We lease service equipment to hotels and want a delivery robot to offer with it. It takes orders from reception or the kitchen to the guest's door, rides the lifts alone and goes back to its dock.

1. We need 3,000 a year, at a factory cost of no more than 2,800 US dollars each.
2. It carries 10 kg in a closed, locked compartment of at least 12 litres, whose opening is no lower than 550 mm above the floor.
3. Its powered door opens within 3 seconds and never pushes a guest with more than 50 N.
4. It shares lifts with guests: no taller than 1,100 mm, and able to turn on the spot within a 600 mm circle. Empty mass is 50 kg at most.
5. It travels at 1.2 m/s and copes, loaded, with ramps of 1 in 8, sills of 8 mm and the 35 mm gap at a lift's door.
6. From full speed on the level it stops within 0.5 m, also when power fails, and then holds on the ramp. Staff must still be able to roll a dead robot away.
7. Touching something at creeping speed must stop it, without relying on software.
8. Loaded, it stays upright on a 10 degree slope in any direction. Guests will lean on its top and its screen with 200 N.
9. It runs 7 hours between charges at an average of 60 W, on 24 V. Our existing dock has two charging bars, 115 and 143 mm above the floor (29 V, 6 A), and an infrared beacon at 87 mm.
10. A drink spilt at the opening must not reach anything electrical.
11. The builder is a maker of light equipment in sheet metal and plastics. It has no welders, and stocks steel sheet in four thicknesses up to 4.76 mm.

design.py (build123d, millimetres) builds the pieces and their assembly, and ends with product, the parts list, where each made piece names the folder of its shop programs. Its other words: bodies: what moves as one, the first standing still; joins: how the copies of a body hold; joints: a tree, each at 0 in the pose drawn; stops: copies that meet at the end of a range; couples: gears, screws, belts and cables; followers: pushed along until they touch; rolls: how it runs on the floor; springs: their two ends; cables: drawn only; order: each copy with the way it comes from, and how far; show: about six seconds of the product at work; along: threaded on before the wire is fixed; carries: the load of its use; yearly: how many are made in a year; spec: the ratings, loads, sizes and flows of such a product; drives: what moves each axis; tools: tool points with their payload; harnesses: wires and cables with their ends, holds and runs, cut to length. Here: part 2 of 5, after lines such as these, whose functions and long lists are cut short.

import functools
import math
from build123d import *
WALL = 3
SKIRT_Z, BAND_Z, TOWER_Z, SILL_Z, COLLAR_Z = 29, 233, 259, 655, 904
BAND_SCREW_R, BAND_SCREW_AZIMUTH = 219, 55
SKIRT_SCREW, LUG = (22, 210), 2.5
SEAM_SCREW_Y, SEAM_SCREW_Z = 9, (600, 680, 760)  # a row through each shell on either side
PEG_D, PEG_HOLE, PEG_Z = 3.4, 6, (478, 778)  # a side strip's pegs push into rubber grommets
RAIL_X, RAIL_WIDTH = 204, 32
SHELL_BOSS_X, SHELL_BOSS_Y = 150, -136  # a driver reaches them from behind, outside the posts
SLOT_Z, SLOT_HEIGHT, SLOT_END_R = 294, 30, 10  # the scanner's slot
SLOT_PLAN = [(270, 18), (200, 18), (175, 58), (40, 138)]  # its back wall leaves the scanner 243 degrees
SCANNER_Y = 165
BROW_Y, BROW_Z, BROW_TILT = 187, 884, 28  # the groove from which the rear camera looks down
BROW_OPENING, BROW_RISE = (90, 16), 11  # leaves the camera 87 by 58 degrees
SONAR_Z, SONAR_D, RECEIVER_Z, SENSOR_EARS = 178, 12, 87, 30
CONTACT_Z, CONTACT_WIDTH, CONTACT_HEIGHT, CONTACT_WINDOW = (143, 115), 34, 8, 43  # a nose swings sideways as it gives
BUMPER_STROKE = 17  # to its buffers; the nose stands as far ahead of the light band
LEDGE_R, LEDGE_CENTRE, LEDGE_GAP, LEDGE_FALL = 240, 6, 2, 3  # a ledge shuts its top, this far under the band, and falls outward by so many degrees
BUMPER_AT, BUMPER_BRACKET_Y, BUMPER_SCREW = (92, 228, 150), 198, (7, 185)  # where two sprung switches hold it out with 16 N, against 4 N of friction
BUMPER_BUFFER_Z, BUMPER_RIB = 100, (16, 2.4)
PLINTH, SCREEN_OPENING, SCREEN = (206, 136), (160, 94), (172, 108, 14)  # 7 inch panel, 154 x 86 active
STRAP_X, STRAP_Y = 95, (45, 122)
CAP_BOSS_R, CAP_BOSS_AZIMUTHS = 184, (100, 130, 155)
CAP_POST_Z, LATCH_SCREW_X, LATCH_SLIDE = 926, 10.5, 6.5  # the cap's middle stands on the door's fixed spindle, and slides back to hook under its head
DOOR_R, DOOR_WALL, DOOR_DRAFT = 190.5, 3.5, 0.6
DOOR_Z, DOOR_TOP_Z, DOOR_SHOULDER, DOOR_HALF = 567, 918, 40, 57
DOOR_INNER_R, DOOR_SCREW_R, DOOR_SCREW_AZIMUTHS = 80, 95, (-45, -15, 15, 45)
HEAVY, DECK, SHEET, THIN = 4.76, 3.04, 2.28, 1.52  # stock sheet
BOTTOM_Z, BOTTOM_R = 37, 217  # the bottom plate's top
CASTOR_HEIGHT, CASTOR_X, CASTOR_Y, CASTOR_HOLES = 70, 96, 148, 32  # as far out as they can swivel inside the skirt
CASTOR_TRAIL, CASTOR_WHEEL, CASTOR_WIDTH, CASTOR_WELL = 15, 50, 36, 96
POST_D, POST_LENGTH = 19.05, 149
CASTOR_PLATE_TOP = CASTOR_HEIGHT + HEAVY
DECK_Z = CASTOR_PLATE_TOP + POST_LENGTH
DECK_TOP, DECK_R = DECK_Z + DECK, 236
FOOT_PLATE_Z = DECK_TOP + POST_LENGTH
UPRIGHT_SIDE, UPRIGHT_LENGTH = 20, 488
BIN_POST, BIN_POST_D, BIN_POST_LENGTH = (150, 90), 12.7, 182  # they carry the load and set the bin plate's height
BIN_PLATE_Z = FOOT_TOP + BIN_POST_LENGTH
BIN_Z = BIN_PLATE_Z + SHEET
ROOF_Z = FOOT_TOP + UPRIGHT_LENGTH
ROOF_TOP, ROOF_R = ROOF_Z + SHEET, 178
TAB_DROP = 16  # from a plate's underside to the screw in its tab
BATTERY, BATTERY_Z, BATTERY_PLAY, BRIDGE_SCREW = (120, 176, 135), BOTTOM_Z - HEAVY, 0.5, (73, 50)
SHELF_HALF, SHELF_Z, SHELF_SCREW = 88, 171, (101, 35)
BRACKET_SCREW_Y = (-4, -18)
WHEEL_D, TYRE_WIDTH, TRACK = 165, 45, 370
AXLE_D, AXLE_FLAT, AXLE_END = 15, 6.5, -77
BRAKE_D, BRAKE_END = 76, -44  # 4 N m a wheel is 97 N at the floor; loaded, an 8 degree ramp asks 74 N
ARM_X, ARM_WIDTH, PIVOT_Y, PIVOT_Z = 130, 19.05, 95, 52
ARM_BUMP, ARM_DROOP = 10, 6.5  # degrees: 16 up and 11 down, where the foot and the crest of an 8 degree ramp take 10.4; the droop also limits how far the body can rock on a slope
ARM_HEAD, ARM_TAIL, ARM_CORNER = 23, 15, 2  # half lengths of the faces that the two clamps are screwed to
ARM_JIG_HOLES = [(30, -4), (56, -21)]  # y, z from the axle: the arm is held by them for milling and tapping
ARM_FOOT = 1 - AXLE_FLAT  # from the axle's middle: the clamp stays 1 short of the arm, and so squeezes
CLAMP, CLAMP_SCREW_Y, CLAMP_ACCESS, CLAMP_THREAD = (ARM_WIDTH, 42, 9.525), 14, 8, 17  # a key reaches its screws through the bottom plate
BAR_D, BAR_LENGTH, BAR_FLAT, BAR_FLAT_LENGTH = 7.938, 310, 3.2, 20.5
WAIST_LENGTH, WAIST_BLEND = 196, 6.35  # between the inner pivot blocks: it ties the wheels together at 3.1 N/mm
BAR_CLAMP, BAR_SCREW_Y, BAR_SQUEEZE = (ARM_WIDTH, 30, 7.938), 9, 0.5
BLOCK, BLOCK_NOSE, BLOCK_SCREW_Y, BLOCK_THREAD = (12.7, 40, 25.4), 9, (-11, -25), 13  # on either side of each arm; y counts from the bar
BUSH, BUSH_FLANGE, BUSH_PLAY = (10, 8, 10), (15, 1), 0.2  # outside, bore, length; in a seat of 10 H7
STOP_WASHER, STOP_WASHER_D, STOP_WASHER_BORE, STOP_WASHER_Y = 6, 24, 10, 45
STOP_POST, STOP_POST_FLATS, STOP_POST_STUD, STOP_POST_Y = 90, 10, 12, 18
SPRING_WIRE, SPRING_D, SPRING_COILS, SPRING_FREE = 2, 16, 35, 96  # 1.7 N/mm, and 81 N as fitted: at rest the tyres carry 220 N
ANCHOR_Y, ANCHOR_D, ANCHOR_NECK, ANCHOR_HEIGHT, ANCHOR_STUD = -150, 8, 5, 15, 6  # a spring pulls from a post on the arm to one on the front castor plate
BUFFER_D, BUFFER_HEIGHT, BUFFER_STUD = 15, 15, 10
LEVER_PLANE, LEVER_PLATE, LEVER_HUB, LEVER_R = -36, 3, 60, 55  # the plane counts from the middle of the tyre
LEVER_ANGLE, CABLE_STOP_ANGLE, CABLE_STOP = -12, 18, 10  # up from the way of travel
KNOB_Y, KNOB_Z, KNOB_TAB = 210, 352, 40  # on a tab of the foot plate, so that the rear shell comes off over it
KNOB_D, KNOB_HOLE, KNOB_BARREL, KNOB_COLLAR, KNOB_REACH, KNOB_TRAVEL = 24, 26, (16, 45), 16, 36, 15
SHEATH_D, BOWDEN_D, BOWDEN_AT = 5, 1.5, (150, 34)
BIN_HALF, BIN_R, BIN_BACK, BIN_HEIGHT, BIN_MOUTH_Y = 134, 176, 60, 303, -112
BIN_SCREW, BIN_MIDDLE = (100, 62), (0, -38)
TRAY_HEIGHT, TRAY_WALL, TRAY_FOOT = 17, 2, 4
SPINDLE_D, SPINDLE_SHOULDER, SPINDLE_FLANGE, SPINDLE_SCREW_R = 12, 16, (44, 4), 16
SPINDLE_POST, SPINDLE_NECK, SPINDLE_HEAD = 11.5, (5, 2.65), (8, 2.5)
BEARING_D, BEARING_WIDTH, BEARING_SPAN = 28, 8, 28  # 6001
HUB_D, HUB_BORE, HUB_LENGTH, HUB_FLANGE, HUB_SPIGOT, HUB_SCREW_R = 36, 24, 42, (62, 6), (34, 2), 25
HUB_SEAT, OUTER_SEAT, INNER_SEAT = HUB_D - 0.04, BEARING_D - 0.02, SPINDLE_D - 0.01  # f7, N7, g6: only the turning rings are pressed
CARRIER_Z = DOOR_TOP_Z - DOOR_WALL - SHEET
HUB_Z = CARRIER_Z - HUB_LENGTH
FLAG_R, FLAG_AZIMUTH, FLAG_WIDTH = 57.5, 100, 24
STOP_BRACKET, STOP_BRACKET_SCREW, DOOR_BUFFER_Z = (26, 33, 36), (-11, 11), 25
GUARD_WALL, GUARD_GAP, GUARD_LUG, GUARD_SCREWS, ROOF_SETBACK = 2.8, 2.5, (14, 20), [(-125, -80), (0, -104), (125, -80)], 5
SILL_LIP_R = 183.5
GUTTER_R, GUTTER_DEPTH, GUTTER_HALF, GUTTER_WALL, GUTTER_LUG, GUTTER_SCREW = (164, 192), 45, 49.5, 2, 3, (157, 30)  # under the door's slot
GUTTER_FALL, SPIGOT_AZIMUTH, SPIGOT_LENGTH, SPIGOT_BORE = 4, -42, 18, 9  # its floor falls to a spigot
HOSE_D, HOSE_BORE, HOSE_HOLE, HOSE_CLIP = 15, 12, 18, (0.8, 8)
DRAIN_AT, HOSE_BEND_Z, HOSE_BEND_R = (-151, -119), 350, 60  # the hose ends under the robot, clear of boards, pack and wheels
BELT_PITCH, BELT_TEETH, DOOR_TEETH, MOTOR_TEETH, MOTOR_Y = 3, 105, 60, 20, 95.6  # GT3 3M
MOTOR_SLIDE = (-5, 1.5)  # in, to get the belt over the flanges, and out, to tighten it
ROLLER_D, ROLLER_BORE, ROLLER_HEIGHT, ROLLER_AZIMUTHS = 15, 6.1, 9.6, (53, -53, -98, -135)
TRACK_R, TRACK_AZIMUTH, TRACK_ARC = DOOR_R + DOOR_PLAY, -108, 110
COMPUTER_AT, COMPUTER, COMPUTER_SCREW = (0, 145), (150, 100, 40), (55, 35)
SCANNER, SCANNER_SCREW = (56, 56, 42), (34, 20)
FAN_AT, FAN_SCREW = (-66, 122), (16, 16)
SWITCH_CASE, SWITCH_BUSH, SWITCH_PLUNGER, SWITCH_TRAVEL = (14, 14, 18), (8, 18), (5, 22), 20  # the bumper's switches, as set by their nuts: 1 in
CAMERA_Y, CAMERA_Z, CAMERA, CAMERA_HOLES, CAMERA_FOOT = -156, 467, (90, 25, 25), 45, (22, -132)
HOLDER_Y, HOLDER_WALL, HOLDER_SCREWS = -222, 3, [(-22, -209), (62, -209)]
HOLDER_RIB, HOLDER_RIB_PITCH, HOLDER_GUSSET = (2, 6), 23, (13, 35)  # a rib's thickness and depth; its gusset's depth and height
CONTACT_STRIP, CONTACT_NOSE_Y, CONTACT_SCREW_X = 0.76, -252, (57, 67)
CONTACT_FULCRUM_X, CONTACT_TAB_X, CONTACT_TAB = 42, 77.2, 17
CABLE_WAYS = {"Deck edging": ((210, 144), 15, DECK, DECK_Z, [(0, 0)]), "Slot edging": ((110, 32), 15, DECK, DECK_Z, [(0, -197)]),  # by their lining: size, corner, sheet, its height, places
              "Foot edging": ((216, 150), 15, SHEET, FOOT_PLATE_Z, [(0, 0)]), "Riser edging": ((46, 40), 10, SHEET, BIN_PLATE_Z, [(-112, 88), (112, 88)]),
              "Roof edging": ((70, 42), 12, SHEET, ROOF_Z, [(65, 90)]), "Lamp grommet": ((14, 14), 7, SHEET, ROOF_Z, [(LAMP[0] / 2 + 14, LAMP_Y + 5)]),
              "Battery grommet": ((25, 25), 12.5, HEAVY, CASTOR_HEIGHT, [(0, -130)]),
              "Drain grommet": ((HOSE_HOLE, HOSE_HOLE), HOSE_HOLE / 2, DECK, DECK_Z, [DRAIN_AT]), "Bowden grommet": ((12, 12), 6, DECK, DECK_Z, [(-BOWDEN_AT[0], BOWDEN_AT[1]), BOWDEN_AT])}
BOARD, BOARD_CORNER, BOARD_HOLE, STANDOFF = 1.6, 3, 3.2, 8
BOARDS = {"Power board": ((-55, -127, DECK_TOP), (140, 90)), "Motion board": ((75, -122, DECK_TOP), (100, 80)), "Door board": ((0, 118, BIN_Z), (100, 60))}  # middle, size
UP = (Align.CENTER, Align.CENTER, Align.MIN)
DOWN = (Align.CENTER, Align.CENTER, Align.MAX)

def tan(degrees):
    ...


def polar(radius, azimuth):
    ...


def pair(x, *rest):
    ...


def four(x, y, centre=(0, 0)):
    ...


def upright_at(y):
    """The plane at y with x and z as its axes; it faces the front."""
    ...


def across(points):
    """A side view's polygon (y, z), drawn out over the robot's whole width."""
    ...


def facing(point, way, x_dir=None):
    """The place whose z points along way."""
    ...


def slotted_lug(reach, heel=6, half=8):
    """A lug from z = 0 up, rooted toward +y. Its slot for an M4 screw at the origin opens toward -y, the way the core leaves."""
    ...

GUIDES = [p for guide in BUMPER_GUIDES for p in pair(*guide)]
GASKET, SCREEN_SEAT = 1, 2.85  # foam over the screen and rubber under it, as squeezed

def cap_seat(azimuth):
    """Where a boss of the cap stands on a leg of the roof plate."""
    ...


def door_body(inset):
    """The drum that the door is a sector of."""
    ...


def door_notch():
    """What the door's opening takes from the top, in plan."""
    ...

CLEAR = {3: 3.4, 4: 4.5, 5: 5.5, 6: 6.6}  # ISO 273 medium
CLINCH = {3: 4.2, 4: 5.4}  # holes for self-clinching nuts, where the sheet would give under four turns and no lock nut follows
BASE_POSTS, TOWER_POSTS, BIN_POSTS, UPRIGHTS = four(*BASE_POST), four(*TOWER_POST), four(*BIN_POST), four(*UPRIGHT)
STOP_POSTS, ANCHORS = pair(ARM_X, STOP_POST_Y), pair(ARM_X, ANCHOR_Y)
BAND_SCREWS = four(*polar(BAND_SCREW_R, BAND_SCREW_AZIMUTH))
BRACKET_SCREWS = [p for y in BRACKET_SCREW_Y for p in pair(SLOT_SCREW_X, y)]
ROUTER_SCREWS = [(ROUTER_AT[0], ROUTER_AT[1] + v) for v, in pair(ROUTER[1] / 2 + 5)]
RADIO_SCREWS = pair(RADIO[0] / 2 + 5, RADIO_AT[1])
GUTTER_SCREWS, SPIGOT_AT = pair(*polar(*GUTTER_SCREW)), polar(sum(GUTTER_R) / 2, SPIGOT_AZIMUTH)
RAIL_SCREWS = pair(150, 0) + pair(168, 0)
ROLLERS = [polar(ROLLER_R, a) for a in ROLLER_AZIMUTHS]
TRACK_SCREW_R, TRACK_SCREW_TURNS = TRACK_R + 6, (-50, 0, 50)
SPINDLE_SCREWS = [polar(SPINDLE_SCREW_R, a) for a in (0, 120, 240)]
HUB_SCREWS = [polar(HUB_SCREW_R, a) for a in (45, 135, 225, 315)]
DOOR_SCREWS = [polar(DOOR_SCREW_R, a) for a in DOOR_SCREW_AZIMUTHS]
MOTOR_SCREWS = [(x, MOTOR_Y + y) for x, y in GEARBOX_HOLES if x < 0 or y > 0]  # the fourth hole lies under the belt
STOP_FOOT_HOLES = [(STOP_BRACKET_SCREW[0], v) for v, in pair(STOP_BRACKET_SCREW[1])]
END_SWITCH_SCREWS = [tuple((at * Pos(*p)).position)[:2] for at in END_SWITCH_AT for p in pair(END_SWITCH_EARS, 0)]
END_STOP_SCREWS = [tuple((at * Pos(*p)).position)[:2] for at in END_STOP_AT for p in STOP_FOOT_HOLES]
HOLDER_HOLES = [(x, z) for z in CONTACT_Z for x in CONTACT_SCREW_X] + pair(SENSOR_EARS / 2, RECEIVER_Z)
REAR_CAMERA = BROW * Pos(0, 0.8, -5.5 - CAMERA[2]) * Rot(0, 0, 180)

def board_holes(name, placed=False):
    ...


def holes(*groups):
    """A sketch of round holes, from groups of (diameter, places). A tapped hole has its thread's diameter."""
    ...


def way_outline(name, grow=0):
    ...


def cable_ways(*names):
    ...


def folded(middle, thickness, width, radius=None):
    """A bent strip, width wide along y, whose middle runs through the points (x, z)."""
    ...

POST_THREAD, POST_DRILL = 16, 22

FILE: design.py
def tapped_post(diameter, length):
    with BuildPart() as post:
        Cylinder(diameter / 2, length, align=UP)
        chamfer(post.edges().filter_by(GeomType.CIRCLE), 0.5)
        with Locations(Rot(180, 0, 0), Pos(0, 0, length)):
            Cylinder(3, POST_THREAD, align=DOWN, mode=Mode.SUBTRACT)  # M6
            Cylinder(2.5, POST_DRILL, align=DOWN, mode=Mode.SUBTRACT)
            Cone(3, 3.5, 0.5, align=DOWN, mode=Mode.SUBTRACT)
    return post.part


def make_post():
    return tapped_post(POST_D, POST_LENGTH)


def make_bin_post():
    return tapped_post(BIN_POST_D, BIN_POST_LENGTH)


def make_pivot_block():
    """The origin lies on the torsion bar's axis."""
    with BuildPart() as block:
        with Locations((0, BLOCK_NOSE, BOTTOM_Z - PIVOT_Z)):
            Box(*BLOCK, align=(Align.CENTER, Align.MAX, Align.MIN))
        Cylinder(BUSH[0] / 2, BLOCK[0], rotation=(0, 90, 0), mode=Mode.SUBTRACT)
        chamfer(block.edges().filter_by(GeomType.CIRCLE), 0.5)
        with Locations(*[(0, y, BOTTOM_Z - PIVOT_Z) for y in BLOCK_SCREW_Y]):
            Cylinder(2.5, BLOCK_THREAD, align=UP, mode=Mode.SUBTRACT)  # M5
            Cylinder(2.1, BLOCK_THREAD + 3, align=UP, mode=Mode.SUBTRACT)
    return block.part


def on_arm(y, z, swing):
    """The point of an arm, counted from its axle, that comes to (y, z) when it swings up by so many degrees."""
    point = Vector(0, y - PIVOT_Y, z - PIVOT_Z).rotate(Axis.X, swing)
    return PIVOT_Y + point.Y, PIVOT_Z + point.Z - WHEEL_D / 2


BAR_SEAT_Z = PIVOT_Z - WHEEL_D / 2
BUMP_FACE = [on_arm(STOP_POST_Y + u, DECK_Z - STOP_POST - BUFFER_HEIGHT, ARM_BUMP) for u, in pair(BUFFER_D / 2 + 2)]
ARM_TOP, ARM_SADDLE = BUMP_FACE[0][1], BAR_SEAT_Z + BAR_FLAT - BAR_SQUEEZE


def arm_blank():
    """The arm without its seats and holes. It meets the buffer and the stop washer with faces that are level there."""
    droop_face = [on_arm(y, BOTTOM_Z + STOP_WASHER, -ARM_DROOP) for y in (STOP_WASHER_Y - STOP_WASHER_D / 2, PIVOT_Y)]
    with BuildPart() as arm:
        with BuildSketch(Plane.YZ) as outline:
            Polygon((-ARM_HEAD, ARM_TOP), *pair(ARM_HEAD, ARM_FOOT), *droop_face, (PIVOT_Y + ARM_TAIL, droop_face[1][1]),
                    (PIVOT_Y + ARM_TAIL, ARM_SADDLE), (PIVOT_Y - ARM_TAIL - ARM_CORNER, ARM_SADDLE), *BUMP_FACE[::-1], align=None)
            fillet(outline.vertices(), ARM_CORNER)
        extrude(amount=ARM_WIDTH / 2, both=True)
    return arm.part


def make_swing_arm():
    with BuildPart() as arm:
        add(arm_blank())
        with BuildSketch(Plane.YZ):
            SlotCenterPoint((0, -5), (0, 0), AXLE_D)
            SlotCenterPoint((PIVOT_Y, BAR_SEAT_Z + 5), (PIVOT_Y, BAR_SEAT_Z), BUSH[1])
            add(holes((CLEAR[6], ARM_JIG_HOLES)))
        extrude(amount=ARM_WIDTH, both=True, mode=Mode.SUBTRACT)
        extrude(holes((6, [(0, -CLAMP_SCREW_Y)]), (5, [(0, PIVOT_Y + y) for y, in pair(BAR_SCREW_Y)])), amount=PIVOT_Z, both=True, mode=Mode.SUBTRACT)  # M6 for clamp and spring post, and M5
        with Locations((0, CLAMP_SCREW_Y, ARM_FOOT)):
            Cylinder(3, CLAMP_THREAD, align=UP, mode=Mode.SUBTRACT)  # M6
            Cylinder(2.5, CLAMP_THREAD + 4, align=UP, mode=Mode.SUBTRACT)
    return arm.part


def make_torsion_bar():
    with BuildPart() as bar:
        Cylinder(BAR_D / 2, BAR_LENGTH, rotation=(0, 90, 0))
        chamfer(bar.edges().filter_by(GeomType.CIRCLE), 0.5)
        with BuildSketch(Plane.XZ):
            with Locations((0, WAIST_BLEND)):
                SlotCenterToCenter(WAIST_LENGTH, 2 * WAIST_BLEND)
        extrude(amount=BAR_D, both=True, mode=Mode.SUBTRACT)
        with Locations(*pair(ARM_X, 0, BAR_FLAT)):
            Box(BAR_FLAT_LENGTH, BAR_D, BAR_D, align=UP, mode=Mode.SUBTRACT)
    return bar.part


def clamp_bar(size, screw, spacing):
    with BuildPart() as clamp:
        Box(*size, align=DOWN)
        with Locations((0, -spacing), (0, spacing)):
            Hole(CLEAR[screw] / 2)
    return clamp.part


def make_axle_clamp():
    return clamp_bar(CLAMP, 6, CLAMP_SCREW_Y)


def make_bar_clamp():
    return clamp_bar(BAR_CLAMP, 5, BAR_SCREW_Y)


def ring(outside, bore, height):
    with BuildPart() as tube:
        Cylinder(outside / 2, height, align=UP)
        Hole(bore / 2)
    return tube.part


SPRING_ENDS = [Vector(0, ANCHOR_Y, CASTOR_PLATE_TOP + ANCHOR_HEIGHT), Vector(0, -CLAMP_SCREW_Y, WHEEL_D / 2 + ARM_TOP + ANCHOR_HEIGHT)]  # the necks of its two posts
SPRING_WAY = (SPRING_ENDS[1] - SPRING_ENDS[0]).normalized()
SPRING_LENGTH = (SPRING_ENDS[1] - SPRING_ENDS[0]).length + ANCHOR_NECK  # inside the hooks


def make_spring():
    return ring(SPRING_D, SPRING_D - 2 * SPRING_WIRE, SPRING_LENGTH)


def make_stop_washer():
    return ring(STOP_WASHER_D, STOP_WASHER_BORE, STOP_WASHER)


PAD = 3  # foam over the pack, as squeezed
BRIDGE_TOP = BATTERY_Z + BATTERY[2] + PAD + THIN


def make_battery_bridge():
    leg, foot, top = BATTERY[0] / 2 + BATTERY_PLAY + THIN / 2, BRIDGE_SCREW[0] + 9, BRIDGE_TOP - BOTTOM_Z - THIN / 2
    end = BATTERY[1] / 2 + BATTERY_PLAY + THIN / 2
    with BuildPart() as bridge:
        add(folded([(-foot, THIN / 2), (-leg, THIN / 2), (-leg, top), (leg, top), (leg, THIN / 2), (foot, THIN / 2)], THIN, 130))
        add(folded([(-end, top - 20), (-end, top), (end, top), (end, top - 20)], THIN, 50), rotation=(0, 0, 90))  # lips over the pack's ends
        extrude(holes((CLEAR[4], four(*BRIDGE_SCREW)), (CLINCH[3], ROUTER_SCREWS)), amount=top + THIN, mode=Mode.SUBTRACT)
    return bridge.part


def soft_sheet(length, width, thickness, opening=None):
    with BuildPart() as pad:
        with BuildSketch():
            RectangleRounded(length, width, 2)
            if opening:
                RectangleRounded(*opening, 2, mode=Mode.SUBTRACT)
        extrude(amount=thickness)
    return pad.part


FOAM_PAD = (110, 16, PAD + 1)  # squeezed by a quarter


def make_foam_pad():
    return soft_sheet(*FOAM_PAD)


DECK_WAYS = ("Deck edging", "Slot edging", "Drain grommet", "Bowden grommet")


def make_deck():
    band_x, band_y = polar(BAND_SCREW_R, BAND_SCREW_AZIMUTH)
    with BuildPart() as deck:
        with BuildSketch() as outline:
            Circle(DECK_R)
            with Locations((0, LEDGE_CENTRE - BUMPER_STROKE)):
                Circle(DECK_R, mode=Mode.INTERSECT)  # clear of the bumper's ledge
            with Locations(*pair(band_x + 15, band_y - 39)):
                Rectangle(60, 60, mode=Mode.SUBTRACT)  # for the roots of the front skirt's lugs
            fillet([v for v in outline.vertices() if v.Y < band_y], 3)
            add(cable_ways(*DECK_WAYS), mode=Mode.SUBTRACT)
            add(holes((CLEAR[6], BASE_POSTS + TOWER_POSTS + STOP_POSTS), (CLEAR[4], four(*SHELF_SCREW, COMPUTER_AT)), (36, [FAN_AT]),
                      (4, BAND_SCREWS + GUIDES + BRACKET_SCREWS + four(*SCANNER_SCREW, (0, SCANNER_Y))),
                      (3, board_holes("Power board", True) + board_holes("Motion board", True) + four(*FAN_SCREW, FAN_AT))), mode=Mode.SUBTRACT)
        extrude(amount=DECK)
    return deck.part


def make_computer_shelf():
    top, flange = DECK_Z - SHELF_Z - SHEET / 2, SHELF_SCREW[0] + 9
    with BuildPart() as shelf:
        add(folded([(-flange, top), (-SHELF_HALF, top), (-SHELF_HALF, SHEET / 2), (SHELF_HALF, SHEET / 2), (SHELF_HALF, top), (flange, top)], SHEET, COMPUTER[1]))
        extrude(holes((CLINCH[4], four(*SHELF_SCREW)), (CLEAR[4], four(*COMPUTER_SCREW)), (50, [(0, 0)])), amount=top + SHEET, mode=Mode.SUBTRACT)
    return shelf.part


def angle_bracket(foot, height, width, foot_holes, *leg_holes):
    """An angle whose leg rises with its outer face at x = 0, and whose foot lies on z = 0 toward -x. Holes: (diameter, places) at (x, y) and (y, z)."""
    with BuildPart() as bracket:
        add(folded([(-foot, SHEET / 2), (-SHEET / 2, SHEET / 2), (-SHEET / 2, height)], SHEET, width))
        extrude(holes(foot_holes), amount=SHEET, mode=Mode.SUBTRACT)
        extrude(Plane.YZ * holes(*leg_holes), amount=-SHEET, mode=Mode.SUBTRACT)
    return bracket.part


SLOT_BACK = SLOT_PLAN[0][1] - WALL
RAIL_Z = BIN_PLATE_Z - SHEET


def make_shell_bracket():
    return angle_bracket(42, SLOT_Z + 8 - DECK_TOP, 20, (CLEAR[4], [(y - SLOT_BACK, 0) for y in BRACKET_SCREW_Y]), (CLINCH[4], [(0, SLOT_Z - DECK_TOP)]))


def make_camera_bracket():
    height = CAMERA_Z - FOOT_PLATE_Z - SHEET
    return angle_bracket(34, height + 12, 60, (CLEAR[4], [(CAMERA_Y - y, x) for x, y in pair(*CAMERA_FOOT)]), (CLEAR[3], pair(CAMERA_HOLES / 2, height)))


def make_seam_rail():
    return angle_bracket(62, SEAM_SCREW_Z[-1] + 12 - RAIL_Z, RAIL_WIDTH, (CLINCH[4], [(x - RAIL_X, y) for x, y in RAIL_SCREWS if x > 0]),
                         (CLINCH[4], [p for z in SEAM_SCREW_Z for p in pair(SEAM_SCREW_Y, z - RAIL_Z)]))


def make_bumper_bracket():
    height = BUMPER_AT[2] - CASTOR_PLATE_TOP
    return angle_bracket(21, height + 12, 26, (CLEAR[4], [(y - BUMPER_BRACKET_Y, x) for x, y in pair(*BUMPER_SCREW)]),
                         (SWITCH_BUSH[0] + 0.4, [(0, height)]), (CLEAR[4], [(0, BUMPER_BUFFER_Z - CASTOR_PLATE_TOP)]))


def make_stop_bracket():
    return angle_bracket(*STOP_BRACKET, (CLEAR[3], STOP_FOOT_HOLES), (CLEAR[4], [(0, DOOR_BUFFER_Z)]))


def shell_tabs():
    """The two tabs, bent down from the foot plate, to which the front shell is screwed."""
    with BuildPart() as tabs:
        with Locations(*[Location(p, (0, 0, -90)) for p in pair(SHELL_BOSS_X, SHELL_BOSS_Y, 0)]):
            add(folded([(-12, SHEET / 2), (-SHEET / 2, SHEET / 2), (-SHEET / 2, -TAB_DROP - 9)], SHEET, 24))
        extrude(upright_at(SHELL_BOSS_Y) * holes((CLEAR[4], pair(SHELL_BOSS_X, -TAB_DROP))), amount=-SHEET, mode=Mode.SUBTRACT)
    return tabs.part


def knob_tab():
    """The tongue of the foot plate that is bent down for the hand release."""
    drop = FOOT_PLATE_Z - KNOB_Z
    with BuildPart() as tab:
        add(folded([(KNOB_Y - 50, SHEET / 2), (KNOB_Y - SHEET / 2, SHEET / 2), (KNOB_Y - SHEET / 2, -drop - KNOB_BARREL[0])], SHEET, KNOB_TAB), rotation=(0, 0, 90))
        extrude(upright_at(KNOB_Y) * holes((KNOB_BARREL[0] + 0.4, [(0, -drop)])), amount=SHEET, mode=Mode.SUBTRACT)
    return tab.part


def make_foot_plate():
    with BuildPart() as plate:
        with BuildSketch() as outline:
            Circle(212)
            with Locations((0, -179)):
                Rectangle(370, 345, align=(Align.CENTER, Align.MIN), mode=Mode.INTERSECT)
            with Locations(*pair(SHELL_BOSS_X + 10, SHELL_BOSS_Y + 7)):
                Rectangle(60, 60, align=(Align.CENTER, Align.MAX), mode=Mode.SUBTRACT)
            fillet(outline.vertices(), 5)
            add(cable_ways("Foot edging"), mode=Mode.SUBTRACT)
            add(holes((CLEAR[6], TOWER_POSTS + BIN_POSTS), (CLEAR[5], UPRIGHTS), (CLINCH[4], pair(*CAMERA_FOOT)), (3, RADIO_SCREWS), (HOSE_HOLE, [SPIGOT_AT])), mode=Mode.SUBTRACT)
        extrude(amount=SHEET)
        add([shell_tabs(), knob_tab()])
    return plate.part


def upright_section():
    """20 series profile, slot 6."""
    face = UPRIGHT_SIDE / 2
    slot = [(face + 1, 3.1), (face - 1.8, 3.1), (face - 1.8, 5.5), (face - 3.4, 5.5), (face - 6.1, 2.8)]
    with BuildSketch() as section:
        RectangleRounded(UPRIGHT_SIDE, UPRIGHT_SIDE, 1.5)
        with PolarLocations(0, 4):
            Polygon(*slot, *[(u, -v) for u, v in slot[::-1]], align=None, mode=Mode.SUBTRACT)
        Circle(2.1, mode=Mode.SUBTRACT)
    return section.sketch


UPRIGHT_THREAD = 17


def make_upright():
    with BuildPart() as upright:
        extrude(upright_section(), amount=UPRIGHT_LENGTH)
        with Locations(Rot(180, 0, 0), Pos(0, 0, UPRIGHT_LENGTH)):
            Cylinder(2.5, UPRIGHT_THREAD, align=DOWN, mode=Mode.SUBTRACT)  # M5
    return upright.part


def make_bin_plate():
    with BuildPart() as plate:
        with BuildSketch():
            Circle(203)
            with Locations((0, 170)):
                Rectangle(394, 400, align=(Align.CENTER, Align.MAX), mode=Mode.INTERSECT)
            Polygon((0, 0), *pair(*polar(400, GUTTER_HALF - 2)), align=None, mode=Mode.SUBTRACT)  # open over the gutter
            Circle(GUTTER_R[0] + 2 * GUTTER_WALL)
            with Locations(polar(TRACK_SCREW_R - 24, TRACK_AZIMUTH + TRACK_SCREW_TURNS[0])):
                Circle(30)  # under the end of the track
            with Locations(*UPRIGHTS):
                RectangleRounded(UPRIGHT_SIDE + 0.6, UPRIGHT_SIDE + 0.6, 1, mode=Mode.SUBTRACT)
            add(cable_ways("Riser edging"), mode=Mode.SUBTRACT)
            with Locations(BIN_MIDDLE):
                with GridLocations(84, 0, 2, 1):
                    RectangleRounded(64, 150, 15, mode=Mode.SUBTRACT)
                Circle(4.5, mode=Mode.SUBTRACT)  # clears the mark of the bin's sprue
            add(holes((5, ROLLERS), (CLEAR[6], BIN_POSTS), (CLEAR[4], RAIL_SCREWS), (CLINCH[4], four(*BIN_SCREW, BIN_MIDDLE)),
                      (3, GUTTER_SCREWS + board_holes("Door board", True) + [polar(TRACK_SCREW_R, TRACK_AZIMUTH + a) for a in TRACK_SCREW_TURNS])), mode=Mode.SUBTRACT)
        extrude(amount=SHEET)
    return plate.part


def gutter_body(inset):
    low = inset - GUTTER_DEPTH
    with BuildPart() as body:
        for depth in (GUTTER_DEPTH + 1, 0):
            shrink = inset + depth * tan(1)
            with BuildSketch(Plane.XY.offset(-depth)) as plan:
                Circle(GUTTER_R[1] - shrink)
                Circle(GUTTER_R[0] + shrink, mode=Mode.SUBTRACT)
                with Locations((0, -shrink / math.sin(math.radians(GUTTER_HALF)))):
                    Polygon((0, 0), *pair(*polar(400, GUTTER_HALF)), align=None, mode=Mode.INTERSECT)
                fillet(plan.vertices(), 7 - shrink)
        loft(ruled=True)
        with BuildSketch(Plane.XZ):
            with Locations((SPIGOT_AT[0], low)):
                Polygon((0, 0), (300, 300 * tan(GUTTER_FALL)), (300, 60), (-300, 60), (-300, 300 * tan(GUTTER_FALL)), align=None)
        extrude(amount=300, mode=Mode.INTERSECT)
        floor = [edge for face in body.faces() if face.normal_at().Z < -0.9 for edge in face.edges()]
        fillet([edge for edge in floor if floor.count(edge) == 1], 4 - inset)
    return body.part


def spigot_bore():
    with BuildPart() as bore:
        with Locations((*SPIGOT_AT, -GUTTER_DEPTH - SPIGOT_LENGTH)):
            Cone(SPIGOT_BORE / 2, SPIGOT_BORE / 2 + 0.25, SPIGOT_LENGTH + 2 * GUTTER_WALL, align=UP)
    return bore.part


def make_gutter():
    """Hangs under the door's slot, and leads what is spilt at the sill into the drain hose. A cup of water down the slot rinses it."""
    with BuildPart() as gutter:
        add(gutter_body(0))
        with BuildSketch():
            with Locations(*[Location(polar(GUTTER_SCREW[0] + 3, a), a) for a, in pair(GUTTER_SCREW[1])]):
                RectangleRounded(20, 18, 3)
        extrude(amount=-GUTTER_LUG)
        with Locations((*SPIGOT_AT, -GUTTER_DEPTH - SPIGOT_LENGTH)):
            Cone(HOSE_BORE / 2, HOSE_BORE / 2 + 0.2, SPIGOT_LENGTH + 1, align=UP)
        add([gutter_body(GUTTER_WALL), spigot_bore()], mode=Mode.SUBTRACT)
        extrude(holes((CLEAR[3], GUTTER_SCREWS)), amount=-GUTTER_LUG, mode=Mode.SUBTRACT)
    return gutter.part


COUNTERSINK = 6.72  # ISO 10642 M3

def make_roof_plate():
    leg = CAP_BOSS_R - 16
    camera = Pos(0, 0, -ROOF_Z) * REAR_CAMERA
    tip = (camera * Pos(0, 9, -SHEET / 2)).position
    root = tip.Y - (tip.Z - SHEET / 2) * tan(BROW_TILT)
    with BuildPart() as plate:
        with BuildSketch() as outline:
            Circle(ROOF_R)
            with Locations((0, ROOF_SETBACK)):
                add(door_notch(), mode=Mode.SUBTRACT)
            with Locations((-25, root - 6)):
                Rectangle(150, 60, align=(Align.CENTER, Align.MIN), mode=Mode.SUBTRACT)
            with Locations(*[Location(polar(leg + 14, a), a) for a in CAP_BOSS_AZIMUTHS]):
                Rectangle(40, 40, mode=Mode.SUBTRACT)
            add(cable_ways("Roof edging", "Lamp grommet"), mode=Mode.SUBTRACT)
            add(holes((CLEAR[5], UPRIGHTS), (SPINDLE_SHOULDER + 0.2, [(0, 0)]), (3, END_SWITCH_SCREWS + END_STOP_SCREWS + GUARD_SCREWS)), mode=Mode.SUBTRACT)
            for width, places in ((CLEAR[4], MOTOR_SCREWS), (WORM_BOSS + 2, [(0, MOTOR_Y)])):
                with Locations(*[(x, y + sum(MOTOR_SLIDE) / 2) for x, y in places]):
                    SlotCenterToCenter(MOTOR_SLIDE[1] - MOTOR_SLIDE[0], width, rotation=90, mode=Mode.SUBTRACT)
        extrude(amount=SHEET)
        with Locations(*[(x, y, SHEET) for x, y in SPINDLE_SCREWS]):
            CounterSinkHole(CLEAR[3] / 2, COUNTERSINK / 2, counter_sink_angle=90)
        for azimuth in CAP_BOSS_AZIMUTHS:  # the cap's legs stand where the door never comes
            top = cap_seat(azimuth)[2] - ROOF_Z - SHEET / 2
            add(folded([(leg - 10, SHEET / 2), (leg, SHEET / 2), (leg, top), (CAP_BOSS_R + 7, top)], SHEET, 20), rotation=(0, 0, azimuth - 90))
        extrude(holes((4.2, [cap_seat(a)[:2] for a in CAP_BOSS_AZIMUTHS])), amount=100, mode=Mode.SUBTRACT)
        add(folded([(root - 10, SHEET / 2), (root, SHEET / 2), (tip.Y, tip.Z)], SHEET, 58), rotation=(0, 0, 90))
        extrude(camera * holes((CLEAR[3], pair(CAMERA_HOLES / 2, 0))), amount=5, both=True, mode=Mode.SUBTRACT)
    return plate.part


def make_drive_guard():
    """Stands on the roof plate's front edge, and keeps fingers from belt and flag while the door is open."""
    with BuildPart() as guard:
        with BuildSketch():
            with Locations((0, ROOF_SETBACK)):
                add(door_notch())
            offset(amount=GUARD_WALL)
            with Locations((0, ROOF_SETBACK)):
                add(door_notch(), mode=Mode.SUBTRACT)
            Circle(ROOF_R, mode=Mode.INTERSECT)
        extrude(amount=DOOR_TOP_Z - ROOF_TOP, taper=0.6)
        add(Pos(0, 0, -ROOF_TOP) * door_body(DOOR_WALL + GUARD_GAP), mode=Mode.INTERSECT)
        with BuildSketch():
            with Locations(*GUARD_SCREWS):
                RectangleRounded(*GUARD_LUG, 3)
            with Locations((0, ROOF_SETBACK + 1)):
                add(door_notch(), mode=Mode.SUBTRACT)
            add(holes((CLEAR[3], GUARD_SCREWS)), mode=Mode.SUBTRACT)
        extrude(amount=LUG)
    return guard.part


def bin_body(inset, bottom, top, draft=1):
    with BuildPart() as body:
        for z in (bottom, top):
            grow = z * tan(draft) - inset
            with BuildSketch(Plane.XY.offset(z)) as plan:
                Circle(BIN_R + grow)
                with Locations((0, BIN_BACK + grow)):
                    Rectangle(2 * (BIN_HALF + grow), 300, align=(Align.CENTER, Align.MAX), mode=Mode.INTERSECT)
                fillet(plan.vertices(), 22 + grow)
        loft(ruled=True)
        fillet(body.faces().sort_by(Axis.Z)[0].edges(), 11 - inset)
    return body.part


BIN_SILL = SILL_Z - 3 - BIN_Z


def bin_mouth():
    return across([(-300, BIN_SILL), (BIN_MOUTH_Y, BIN_SILL), (BIN_MOUTH_Y + 400 * tan(4), BIN_SILL + 400), (-300, BIN_SILL + 400)])


def make_bin():
    with BuildPart() as liner:
        add(bin_body(0, 0, BIN_HEIGHT))
        with BuildSketch(Plane.XY.offset(BIN_SILL)) as lip:  # narrows the slot that the open door leaves
            Circle(SILL_LIP_R)
            with Locations((0, BIN_MOUTH_Y - 1)):
                Rectangle(400, 100, align=(Align.CENTER, Align.MAX), mode=Mode.INTERSECT)
            fillet(lip.vertices(), 3)
        extrude(amount=-LUG)
        add(bin_body(WALL, WALL, BIN_HEIGHT + 1), mode=Mode.SUBTRACT)
        add(bin_mouth(), mode=Mode.SUBTRACT)
        extrude(holes((CLEAR[4], four(*BIN_SCREW, BIN_MIDDLE))), amount=WALL, mode=Mode.SUBTRACT)
    return liner.part


def tray_body(inset, top):
    return bin_body(WALL + 2 + inset, TRAY_FOOT + inset, top, draft=3)


def make_tray():
    with BuildPart() as tray:
        add(tray_body(0, TRAY_HEIGHT))
        add(tray_body(TRAY_WALL, TRAY_HEIGHT + 1), mode=Mode.SUBTRACT)
        with BuildSketch(Plane.XY.offset(TRAY_FOOT + 0.5)):  # ribs carry it over the screw heads
            with Locations(BIN_MIDDLE):
                with GridLocations(56, 0, 5, 1):
                    SlotOverall(140, 1.4, rotation=90)
                Circle(2)
        extrude(amount=-TRAY_FOOT - 0.5, taper=1)
    return tray.part


SPINDLE_STEP = HUB_Z - ROOF_Z
GROOVE_Z = SPINDLE_STEP + BEARING_SPAN + BEARING_WIDTH
GROOVE_D, GROOVE_WIDTH = 11.5, 1.1  # DIN 471 12 x 1
SPINDLE_SEAT, SPINDLE_TOP = GROOVE_Z + 4, CAP_POST_Z - ROOF_Z
SPINDLE_LENGTH = SPINDLE_TOP + SPINDLE_NECK[1] + SPINDLE_HEAD[1]


def make_spindle():
    with BuildPart() as spindle:
        Cylinder(SPINDLE_FLANGE[0] / 2, SPINDLE_FLANGE[1], align=DOWN)
        for diameter, length in ((SPINDLE_SHOULDER, SPINDLE_STEP), (SPINDLE_POST, SPINDLE_TOP), (SPINDLE_HEAD[0], SPINDLE_LENGTH)):
            Cylinder(diameter / 2, length, align=UP)
            chamfer(spindle.faces().sort_by(Axis.Z)[-1].edges(), 0.5)
        Cylinder(INNER_SEAT / 2, SPINDLE_SEAT, align=UP)
        with Locations((0, 0, SPINDLE_SEAT)):
            Cone(INNER_SEAT / 2, SPINDLE_POST / 2, 1, align=UP)  # lead-in
        with Locations((0, 0, SPINDLE_TOP)):
            add(ring(SPINDLE_POST, *SPINDLE_NECK), mode=Mode.SUBTRACT)
        with Locations((0, 0, GROOVE_Z)):
            add(ring(SPINDLE_D + 1, GROOVE_D, GROOVE_WIDTH), mode=Mode.SUBTRACT)
        extrude(holes((3, SPINDLE_SCREWS)), amount=-SPINDLE_FLANGE[1], mode=Mode.SUBTRACT)
    return spindle.part


def make_cap_latch():
    """A keyhole plate under the cap's middle."""
    with BuildPart() as latch:
        with BuildSketch():
            with Locations((0, LATCH_SLIDE / 2 + 1)):
                RectangleRounded(2 * LATCH_SCREW_X + 12, 24, 4)
            SlotCenterPoint((0, LATCH_SLIDE / 2), (0, 0), SPINDLE_NECK[0] + 0.6, mode=Mode.SUBTRACT)
            add(holes((SPINDLE_HEAD[0] + 1, [(0, LATCH_SLIDE)]), (4.2, pair(LATCH_SCREW_X, 0))), mode=Mode.SUBTRACT)
        extrude(amount=SHEET)
    return latch.part


def make_door_hub():
    with BuildPart() as hub:
        Cylinder(HUB_SEAT / 2, HUB_LENGTH, align=UP)
        with Locations((0, 0, HUB_LENGTH)):
            Cylinder(HUB_FLANGE[0] / 2, HUB_FLANGE[1], align=DOWN)
            chamfer(hub.faces().sort_by(Axis.Z)[-1].edges(), 0.5)
            Cylinder(HUB_SPIGOT[0] / 2, HUB_SPIGOT[1], align=UP)  # centres the carrier
        Hole(HUB_BORE / 2)
        with Locations((0, 0, BEARING_SPAN), (0, 0, BEARING_WIDTH - HUB_LENGTH)):
            Cylinder(OUTER_SEAT / 2, HUB_LENGTH, align=UP, mode=Mode.SUBTRACT)  # seats for 6001
        ends = hub.faces().sort_by(Axis.Z)
        chamfer(ends[0].edges() + ends[-1].edges(), 0.5)
        extrude(holes((4, HUB_SCREWS)), amount=HUB_LENGTH, mode=Mode.SUBTRACT)
    return hub.part


def make_door_carrier():
    with BuildPart() as carrier:
        with BuildSketch() as outline:
            Circle(DOOR_SCREW_R + 11)
            Polygon((0, 0), polar(300, -52), polar(300, 52), align=None, mode=Mode.INTERSECT)
            Circle(HUB_SCREW_R + 9)
            fillet(outline.vertices(), 4)
            add(holes((CLEAR[4], HUB_SCREWS), (CLINCH[4], DOOR_SCREWS), (HUB_SPIGOT[0] + 0.2, [(0, 0)]), (24, [polar(62, a) for a in (-30, 0, 30)])), mode=Mode.SUBTRACT)
        extrude(amount=SHEET)
        flag = [(HUB_SCREW_R + 5, SHEET / 2), (FLAG_R, SHEET / 2), (FLAG_R, ROOF_TOP + 7 - CARRIER_Z)]  # it breaks the end switches' beams and meets the buffers
        add(folded(flag, SHEET, FLAG_WIDTH), rotation=(0, 0, FLAG_AZIMUTH - 90))
    return carrier.part


def make_door_roller():
    with BuildPart() as roller:
        Cylinder(ROLLER_D / 2, ROLLER_HEIGHT, align=UP)
        Hole(ROLLER_BORE / 2)
        chamfer(roller.faces().sort_by(Axis.Z)[-1].edges(), 0.5)
    return roller.part


def make_door_track():
    with BuildPart() as track:
        with BuildSketch(Plane.XZ.rotated((0, 0, -TRACK_ARC / 2))):
            Polygon((TRACK_R, 0), (TRACK_R + 9.4, 0), (TRACK_R + 9.4, LUG), (TRACK_R + 2.8, LUG), (TRACK_R + 2.6, 9), (TRACK_R + 0.2, 9), align=None)
        revolve(axis=Axis.Z, revolution_arc=TRACK_ARC)
        extrude(holes((CLEAR[3], [polar(TRACK_SCREW_R, 90 + a) for a in TRACK_SCREW_TURNS])), amount=LUG, mode=Mode.SUBTRACT)
    return track.part


def make_dock_holder():
    """Carries the two charging contacts and the dock's infrared receiver."""
    low, back, reach = CASTOR_PLATE_TOP, HOLDER_Y + HOLDER_WALL, HOLDER_SCREWS[0][1] - HOLDER_Y
    receiver_foot, contact_foot = [Location((x, y, low), (0, 0, 180)) for x, y in HOLDER_SCREWS]
    with BuildPart() as ribs:  # they carry the dock's push into the foot, on both sides of its screw
        with BuildSketch(upright_at(back)):
            with Locations((contact_foot.position.X, low + 1)), GridLocations(HOLDER_RIB_PITCH, 0, 2, 1):
                Rectangle(HOLDER_RIB[0], CONTACT_Z[0] - low, align=(Align.CENTER, Align.MIN))
        extrude(amount=-HOLDER_GUSSET[0], taper=1)
        edge, top = back + HOLDER_RIB[1], CONTACT_Z[0] + CONTACT_HEIGHT
        add(across([(back, low), (back + HOLDER_GUSSET[0], low), (edge, low + HOLDER_GUSSET[1]), (edge, top), (back, top)]), mode=Mode.INTERSECT)
    with BuildPart() as holder:
        with BuildSketch(upright_at(back)) as outline:
            Polygon((-32, low), (75, low), (75, CONTACT_Z[0] + 9), (CONTACT_FULCRUM_X, CONTACT_Z[0] + 9), (CONTACT_FULCRUM_X, RECEIVER_Z + 12), (-32, RECEIVER_Z + 12), align=None)
            fillet(outline.vertices().sort_by(Axis.Y)[2:], 3)
        extrude(amount=HOLDER_WALL)
        add(receiver_foot * slotted_lug(reach, heel=reach - WALL))
        add(contact_foot * slotted_lug(reach, heel=reach - WALL, half=HOLDER_RIB_PITCH / 2))
        add(ribs.part)
        split(bisect_by=Plane.XY.offset(CASTOR_PLATE_TOP))
        extrude(upright_at(back) * holes((CLEAR[3], HOLDER_HOLES)), amount=HOLDER_WALL, mode=Mode.SUBTRACT)
    return holder.part


def make_charging_contact():
    """A leaf that gives 3 mm to the dock, at about 5 N; its nose is the bar that shows in the skirt."""
    side, middle, nose = (CONTACT_WIDTH - CONTACT_STRIP) / 2, CONTACT_STRIP / 2, HOLDER_Y - CONTACT_NOSE_Y - CONTACT_STRIP / 2
    with BuildPart() as contact:
        add(folded([(CONTACT_TAB_X, -CONTACT_TAB), (CONTACT_TAB_X, middle), (side, middle), (side, nose), (-side, nose), (-side, nose - 12)], CONTACT_STRIP, CONTACT_HEIGHT, 1.6))
        with Locations((CONTACT_TAB_X, 0, -CONTACT_TAB)):
            with GridLocations(0, 6.3 + 2, 1, 2):
                Box(2, 2, 8, align=UP, mode=Mode.SUBTRACT)  # tab 6.3 x 0.8, IEC 61210
        extrude(holes((CLEAR[3], [(x, 0) for x in CONTACT_SCREW_X])), amount=CONTACT_STRIP, mode=Mode.SUBTRACT)
    return contact.part


def make_screen_strap():
    """An angle, stiff enough for a guest who leans on the screen."""
    with BuildPart() as strap:
        add(folded([(-8, SHEET / 2), (12, SHEET / 2), (12, -12)], SHEET, 2 * STRAP_X + 16), rotation=(0, 0, 90))
        extrude(holes((4.2, pair(STRAP_X, 0))), amount=SHEET, mode=Mode.SUBTRACT)
    return strap.part


SCREEN_PAD = (110, 6, 3)


def make_screen_pad():
    return soft_sheet(*SCREEN_PAD)


GASKET_FREE, GASKET_OPENING = GASKET + 0.5, (SCREEN_OPENING[0] + 2, SCREEN_OPENING[1] + 3)


def make_screen_gasket():
    return soft_sheet(*SCREEN[:2], GASKET_FREE, GASKET_OPENING)


PANE = 1.5


def make_rear_pane():
    with BuildPart() as pane:
        with BuildSketch():
            SlotOverall(BROW_OPENING[0] + 7, BROW_OPENING[1] + 7)
        extrude(amount=PANE)
    return pane.part


def bare_board(name):
    with BuildPart() as board:
        with BuildSketch():
            RectangleRounded(*BOARDS[name][1], BOARD_CORNER)
            add(holes((BOARD_HOLE, board_holes(name))), mode=Mode.SUBTRACT)
        extrude(amount=BOARD)
    return board.part


def make_power_board():
    return bare_board("Power board")


def make_motion_board():
    return bare_board("Motion board")


def make_door_board():
    return bare_board("Door board")


# Bought parts


def turned(*outline):
    with BuildPart() as part:
        with BuildSketch(Plane.XZ):
            Polygon(*outline, align=None)
        revolve(axis=Axis.Z)
    return part.part


def make_screw(d, length):
    """ISO 7380."""
    head, high, key = {3: (5.7, 1.65, 2), 4: (7.6, 2.2, 2.5), 5: (9.5, 2.75, 3), 6: (10.5, 3.3, 4)}[d]
    with BuildPart() as screw:
        Cylinder(head / 2, high, align=UP)
        fillet(screw.edges().sort_by(Axis.Z)[-1], 0.8 * high)
        Cylinder(d / 2, length, align=DOWN)
        with BuildSketch(Plane.XY.offset(high)):
            RegularPolygon(key / 2, 6, major_radius=False)
        extrude(amount=-0.6 * high, mode=Mode.SUBTRACT)
    return screw.part


def make_tapping_screw(d, length):
    with BuildPart() as screw:
        add(turned((0, -length), (0.1 * d, -length), (d / 2, 0.8 * d - length), (d / 2, 0), (0.95 * d, 0), (0.95 * d, 0.48 * d), (0.63 * d, 0.83 * d), (0, 0.83 * d)))
        with Locations(Pos(0, 0, 0.83 * d), Pos(0, 0, 0.83 * d) * Rot(0, 0, 90)):
            Box(d, 0.2 * d, d, mode=Mode.SUBTRACT)
    return screw.part


def hexagon(flats, height, thread, deep):
    """A nut or a standoff, tapped from its top."""
    with BuildPart() as part:
        with BuildSketch():
            RegularPolygon(flats / 2, 6, major_radius=False)
        extrude(amount=height)
        with Locations((0, 0, height)):
            Hole(thread / 2, deep)
    return part.part


def make_stop_post():
    with BuildPart() as post:
        add(hexagon(STOP_POST_FLATS, STOP_POST, 4, BUFFER_STUD + 2))
        Cylinder(3, STOP_POST_STUD, align=DOWN)
    return post.part


def make_spring_post():
    post, neck = ANCHOR_D / 2, ANCHOR_NECK / 2
    with BuildPart() as anchor:
        add(turned((0, -ANCHOR_STUD), (3, -ANCHOR_STUD), (3, 0), (post, 0), (post, ANCHOR_HEIGHT - 3), (neck, ANCHOR_HEIGHT - 1.5), (neck, ANCHOR_HEIGHT + 1.5),
                   (post, ANCHOR_HEIGHT + 2.5), (post, ANCHOR_HEIGHT + 4), (0, ANCHOR_HEIGHT + 4)))
        with BuildSketch():
            RegularPolygon(5, 6, major_radius=False)
        extrude(amount=4)
    return anchor.part


def make_lock_nut(d):
    """ISO 10511."""
    flats, height, over_all = {3: (5.5, 2.4, 4), 4: (7, 3.2, 5), 5: (8, 4.7, 6.2), 6: (10, 5.2, 7)}[d]
    with BuildPart() as nut:
        add(hexagon(flats, height, d, height))
        add(turned((d / 2, height), (0.47 * flats, height), (0.4 * flats, over_all), (d / 2, over_all)))
    return nut.part


def make_clinch_nut(d):
    body, height = {3: (6.3, 1.5), 4: (7.9, 2)}[d]
    return turned((d / 2, -0.9), (CLINCH[d] / 2, -0.9), (CLINCH[d] / 2, 0), (body / 2, 0), (body / 2, height), (d / 2, height))


def make_countersunk_screw():
    with BuildPart() as screw:  # ISO 10642 M3 x 6
        add(turned((0, -6), (1.5, -6), (1.5, 1.5 - COUNTERSINK / 2), (COUNTERSINK / 2, 0), (0, 0)))
        with BuildSketch():
            RegularPolygon(1, 6, major_radius=False)
        extrude(amount=-1.1, mode=Mode.SUBTRACT)
    return screw.part


def make_edging(name):
    """A rubber channel round a cable way."""
    sheet = CABLE_WAYS[name][2]
    with BuildPart() as edging:
        extrude(way_outline(name), amount=sheet)
        for z in (-1, sheet):
            extrude(Pos(0, 0, z) * way_outline(name, 2), amount=1)
        extrude(way_outline(name, -1.5), amount=sheet + 1, both=True, mode=Mode.SUBTRACT)
    return edging.part


def make_peg_grommet():
    return turned((1.5, 1), (4, 1), (4, 0), (PEG_HOLE / 2, 0), (PEG_HOLE / 2, -WALL), (4, -WALL), (4, -WALL - 1), (1.5, -WALL - 1))


def make_shoulder_screw():
    with BuildPart() as screw:  # ISO 7379 6 x 10
        add(turned((0, -9.5), (2.5, -9.5), (2.5, 0), (2.99, 0), (2.99, 10), (5, 10), (5, 14.5), (0, 14.5)))
        with BuildSketch(Plane.XY.offset(14.5)):
            RegularPolygon(1.5, 6, major_radius=False)
        extrude(amount=-2.5, mode=Mode.SUBTRACT)
    return screw.part


HOSE_TOP = BIN_PLATE_Z - GUTTER_DEPTH - 2


def make_drain_hose():
    """Straight down from the spigot, aside by two bends between foot plate and deck, and straight down through the base."""
    aside = Vector(*DRAIN_AT) - Vector(*SPIGOT_AT)
    bend = math.degrees(math.acos(1 - aside.length / 2 / HOSE_BEND_R))
    low = HOSE_BEND_Z - 2 * HOSE_BEND_R * math.sin(math.radians(bend))
    with BuildPart() as hose:
        with BuildLine(Plane((*SPIGOT_AT, 0), x_dir=aside, z_dir=aside.cross(Vector(0, 0, 1)))):
            Line((0, HOSE_TOP), (0, HOSE_BEND_Z))
            CenterArc((HOSE_BEND_R, HOSE_BEND_Z), HOSE_BEND_R, 180, bend)
            CenterArc((aside.length - HOSE_BEND_R, low), HOSE_BEND_R, bend, -bend)
            Line((aside.length, low), (aside.length, SKIRT_Z))
        with BuildSketch(Plane((*SPIGOT_AT, HOSE_TOP))):
            Circle(HOSE_D / 2)
            Circle(HOSE_BORE / 2, mode=Mode.SUBTRACT)
        sweep()
    return hose.part


def make_hose_clip():
    band, width = HOSE_CLIP
    with BuildPart() as clip:
        Cylinder(HOSE_D / 2 + band, width, align=UP)
        with Locations((0, HOSE_D / 2 + band)):
            Box(5, 6, width, align=UP)  # the ear, as pinched
        Hole(HOSE_D / 2 - 0.15)
    return clip.part


def make_pull_control():
    """z = 0 is the face of the panel."""
    barrel, depth = KNOB_BARREL
    return turned((0, -depth), (barrel / 2, -depth), (barrel / 2, 0), (KNOB_D / 2, 0), (KNOB_D / 2, KNOB_COLLAR - 1), (KNOB_D / 2 - 1, KNOB_COLLAR), (4.05, KNOB_COLLAR), (4.05, -20), (0, -20))


def make_pull_knob():
    with BuildPart() as knob:
        add(turned((0, -20), (4, -20), (4, KNOB_REACH - 9), (KNOB_D / 2, KNOB_REACH - 6), (KNOB_D / 2, KNOB_REACH), (0, KNOB_REACH)))
        fillet(knob.edges().filter_by(GeomType.CIRCLE).group_by(SortBy.RADIUS)[-1], 2)
    return knob.part


TIE_MOUNT = (19, 4.5)


def make_tie_mount():
    side, height = TIE_MOUNT
    with BuildPart() as saddle:
        with BuildSketch():
            RectangleRounded(side, side, 2)
        extrude(amount=1.8)
        Box(9, 9, height, align=UP)
        with Locations((0, 0, 1.8)):
            Box(4.4, 9, 1.6, align=UP, mode=Mode.SUBTRACT)
    return saddle.part


def make_pivot_bush():
    (outside, bore, length), (flange, rim) = BUSH, BUSH_FLANGE
    return turned((bore / 2, rim - length), (outside / 2 - 0.45, rim - length), (outside / 2, rim - length + 0.8), (outside / 2, 0), (flange / 2, 0), (flange / 2, rim), (bore / 2, rim))


def make_buffer():
    return turned((0, -BUFFER_STUD), (2, -BUFFER_STUD), (2, 0), (BUFFER_D / 2, 0), (BUFFER_D / 2, BUFFER_HEIGHT), (0, BUFFER_HEIGHT))


# The hub motor's parts: z points outboard from the middle of the tyre.
STATOR_TEETH, MAGNETS = 27, 30


def make_hub_axle():
    shoulder, radius = ARM_X + ARM_WIDTH / 2 - TRACK / 2, (AXLE_D - 0.04) / 2
    with BuildPart() as axle:
        add(turned((4, AXLE_END), (7, AXLE_END), (radius, AXLE_END + 0.5), (radius, shoulder), (9.5, shoulder), (9.5, -23.1), (radius, -23.1), (radius, 20), (0, 20), (0, -5), (4, -5)))
        with Locations((0, -AXLE_FLAT, shoulder)):
            Box(AXLE_D, 3, 40, align=(Align.CENTER, Align.MAX, Align.MAX), mode=Mode.SUBTRACT)
    return axle.part


def make_hub_stator():
    with BuildPart() as stator:
        with BuildSketch():
            Circle(53)
            with PolarLocations(46.5, STATOR_TEETH):
                Rectangle(17, 5, mode=Mode.SUBTRACT)
            Circle(32, mode=Mode.SUBTRACT)
        extrude(amount=11, both=True)
        with Locations((0, 0, -2)):
            add(ring(66, AXLE_D - 0.04, 4))
    return stator.part


def make_hub_winding():
    with BuildPart() as winding:
        with PolarLocations(44.5, STATOR_TEETH):
            Box(12, 5, 22)
        with Locations((0, 0, 11), (0, 0, -15)):
            add(ring(102, 76, 4))
    return winding.part


def make_hub_encoder():
    with BuildPart() as encoder:
        with Locations((0, 0, -9)):
            add(ring(58, 18, 7))
    return encoder.part


def make_hub_magnets():
    with BuildPart() as magnets:
        with BuildSketch():
            Circle(57)
            Circle(53.6, mode=Mode.SUBTRACT)
            with PolarLocations(54, MAGNETS):
                Rectangle(4, 1, mode=Mode.SUBTRACT)
        extrude(amount=12, both=True)
    return magnets.part


def make_hub_shell():
    return turned((57, -17), (64, -17), (64, 19), (22, 21), (19, 23.5), (0, 23.5), (0, 21), (14, 21), (14, 20), (16, 20), (16, 11), (20, 11), (22, 17), (57, 17))


def make_hub_cover():
    return turned((11, -25), (20, -25), (23, -21), (64, -20), (64, -17), (22, -17), (20, -14), (16, -14), (16, -23), (11, -23))


def make_hub_brake():
    with BuildPart() as brake:
        add(turned((9.5, BRAKE_END), (BRAKE_D / 2, BRAKE_END), (BRAKE_D / 2, -25.5), (17, -25.5), (17, -27.9), (34, -27.9), (34, -31.1), (9.5, -31.1)))
        with Locations((0, 0, LEVER_PLANE - LEVER_PLATE / 2 - 0.1)):
            add(ring(BRAKE_D + 1, LEVER_HUB, LEVER_PLATE + 0.2), mode=Mode.SUBTRACT)
    return brake.part


def make_brake_lever():
    with BuildPart() as lever:
        with BuildSketch():
            Circle(BRAKE_D / 2)
            SlotCenterPoint((LEVER_R / 2, 0), (LEVER_R, 0), 10)
            add(holes((LEVER_HUB + 0.2, [(0, 0)]), (4.2, [(LEVER_R, 0)])), mode=Mode.SUBTRACT)
        extrude(amount=LEVER_PLATE / 2, both=True)
    return lever.part


def make_cable_stop():
    """The lug on the brake's body that the cable's sheath stands on."""
    with BuildPart() as stop:
        with BuildSketch():
            Rectangle(LEVER_R + 5, CABLE_STOP, align=(Align.MIN, Align.CENTER))
            Circle(BRAKE_D / 2, mode=Mode.SUBTRACT)
        extrude(amount=CABLE_STOP / 2, both=True)
        Cylinder(BRAKE_D / 2 + 1, LEVER_PLATE + 1, mode=Mode.SUBTRACT)
        with Locations((LEVER_R, 0)):
            Cylinder(BOWDEN_D, CABLE_STOP, rotation=(90, 0, 0), mode=Mode.SUBTRACT)
    return stop.part


def make_hub_brake_disc():
    return turned((11, -31), (33, -31), (33, -28), (16, -28), (16, -25), (11, -25))


def make_tyre():
    with BuildPart() as tyre:
        Cylinder(WHEEL_D / 2, TYRE_WIDTH)
        fillet(tyre.edges().filter_by(GeomType.CIRCLE), 10)
        Hole(64)
        with Locations((0, 0, -7), (0, 0, 5)):
            add(ring(WHEEL_D + 1, WHEEL_D - 3, 2), mode=Mode.SUBTRACT)  # tread
    return tyre.part


# The castor's parts: z = 0 is the face that is screwed on, and the wheels trail toward +x.
CASTOR_AXLE = Location((CASTOR_TRAIL, 0, CASTOR_WHEEL / 2 - CASTOR_HEIGHT), (90, 0, 0))


def make_castor_mount():
    with BuildPart() as mount:
        with BuildSketch():
            RectangleRounded(44, 44, 5)
            add(holes((5, four(CASTOR_HOLES / 2, CASTOR_HOLES / 2))), mode=Mode.SUBTRACT)
        extrude(amount=-4)
        Cylinder(17, 11, align=DOWN)  # ball race
        Cylinder(4, 30, align=DOWN)
    return mount.part


def make_castor_fork():
    with BuildPart() as fork:
        with Locations((0, 0, -11.05)):
            Cylinder(17, 6, align=DOWN)
        with BuildSketch(Plane.XZ):
            Polygon((-9, -16), (-9, -32), (CASTOR_TRAIL - 6, -55), (CASTOR_TRAIL + 10, -53), (CASTOR_TRAIL + 10, -36), (14, -16), align=None)
        extrude(amount=6, both=True)
        with Locations(CASTOR_AXLE):
            Cylinder(4.05, 20, mode=Mode.SUBTRACT)
        Cylinder(4.05, 30.2, align=DOWN, mode=Mode.SUBTRACT)
    return fork.part


def make_castor_wheels():
    with BuildPart() as wheels:
        with Locations(CASTOR_AXLE):
            Cylinder(CASTOR_WHEEL / 2, CASTOR_WIDTH)
            Cylinder(CASTOR_WHEEL, 12.4, mode=Mode.SUBTRACT)
        fillet(wheels.edges().filter_by(GeomType.CIRCLE), 2.5)
        with Locations(*[CASTOR_AXLE * Pos(0, 0, z) for z, in pair(CASTOR_WIDTH / 2)]):
            Cylinder(17, 4, mode=Mode.SUBTRACT)
        with Locations(CASTOR_AXLE):
            Cylinder(4, CASTOR_WIDTH - 1)
    return wheels.part


PULLEY_HUB, PULLEY_FLANGE, PULLEY_FACE = 7.5, 1.2, 10.3
PITCH_RADII = [teeth * BELT_PITCH / math.tau for teeth in (DOOR_TEETH, MOTOR_TEETH)]
BELT_SLANT = math.asin((PITCH_RADII[0] - PITCH_RADII[1]) / MOTOR_Y)
BELT_RUN = MOTOR_Y * math.cos(BELT_SLANT)


def make_pulley(teeth, bore, hub):
    tip = teeth * BELT_PITCH / math.tau - 0.38
    with BuildPart() as pulley:
        with BuildSketch(Plane.XY.offset(PULLEY_HUB + PULLEY_FLANGE)):
            Circle(tip)
            with PolarLocations(tip, teeth):
                SlotOverall(2.56, 2, mode=Mode.SUBTRACT)
        extrude(amount=PULLEY_FACE)
        with Locations((0, 0, PULLEY_HUB), (0, 0, PULLEY_HUB + PULLEY_FLANGE + PULLEY_FACE)):
            Cylinder(tip + 2.3, PULLEY_FLANGE, align=UP)
        Cylinder(hub / 2, PULLEY_HUB, align=UP)
        Hole(bore / 2)
        with Locations(facing((0, 0, PULLEY_HUB / 2), (1, 0, 0))):
            Cylinder(2, hub, align=UP, mode=Mode.SUBTRACT)  # M4 set screw
    return pulley.part


def make_set_screw():
    with BuildPart() as screw:
        Cylinder(2, 6, align=DOWN)
        with BuildSketch():
            RegularPolygon(1, 6, major_radius=False)
        extrude(amount=-2.5, mode=Mode.SUBTRACT)
    return screw.part


def on_belt(along, out):
    """The point that lies along the belt, clockwise from where it leaves the door's pulley, and out from its pitch line."""
    large, small = PITCH_RADII
    for centre, radius, next_centre, next_radius, turn, wrap in ((0, large, MOTOR_Y, small, math.pi / 2 - BELT_SLANT, math.pi - 2 * BELT_SLANT),
                                                                 (MOTOR_Y, small, 0, large, BELT_SLANT - math.pi / 2, math.tau)):
        if along < BELT_RUN:
            return centre + (radius + out) * math.cos(turn) + along * math.sin(turn), (radius + out) * math.sin(turn) - along * math.cos(turn)
        along -= BELT_RUN
        if along < next_radius * wrap:
            turn -= along / next_radius
            return next_centre + (next_radius + out) * math.cos(turn), (next_radius + out) * math.sin(turn)
        along -= next_radius * wrap


def make_belt():
    tooth, back = [(-1, -0.38), (-0.8, -1), (-0.35, -1.5), (0.35, -1.5), (0.8, -1), (1, -0.38)], 0.8
    (x0, y0), (x1, y1) = on_belt(0, back), on_belt(BELT_RUN, back)
    with BuildPart() as belt:
        with BuildSketch():
            with BuildLine():
                Line((x1, y1), (x0, y0))
                ThreePointArc((x0, y0), (-PITCH_RADII[0] - back, 0), (x0, -y0))
                Line((x0, -y0), (x1, -y1))
                ThreePointArc((x1, -y1), (MOTOR_Y + PITCH_RADII[1] + back, 0), (x1, y1))
            make_face()
            Polygon(*[on_belt((k + 0.5) * BELT_PITCH + u, v) for k in range(BELT_TEETH) for u, v in tooth][::-1], align=None, mode=Mode.SUBTRACT)
        extrude(amount=4.5, both=True)
    return belt.part
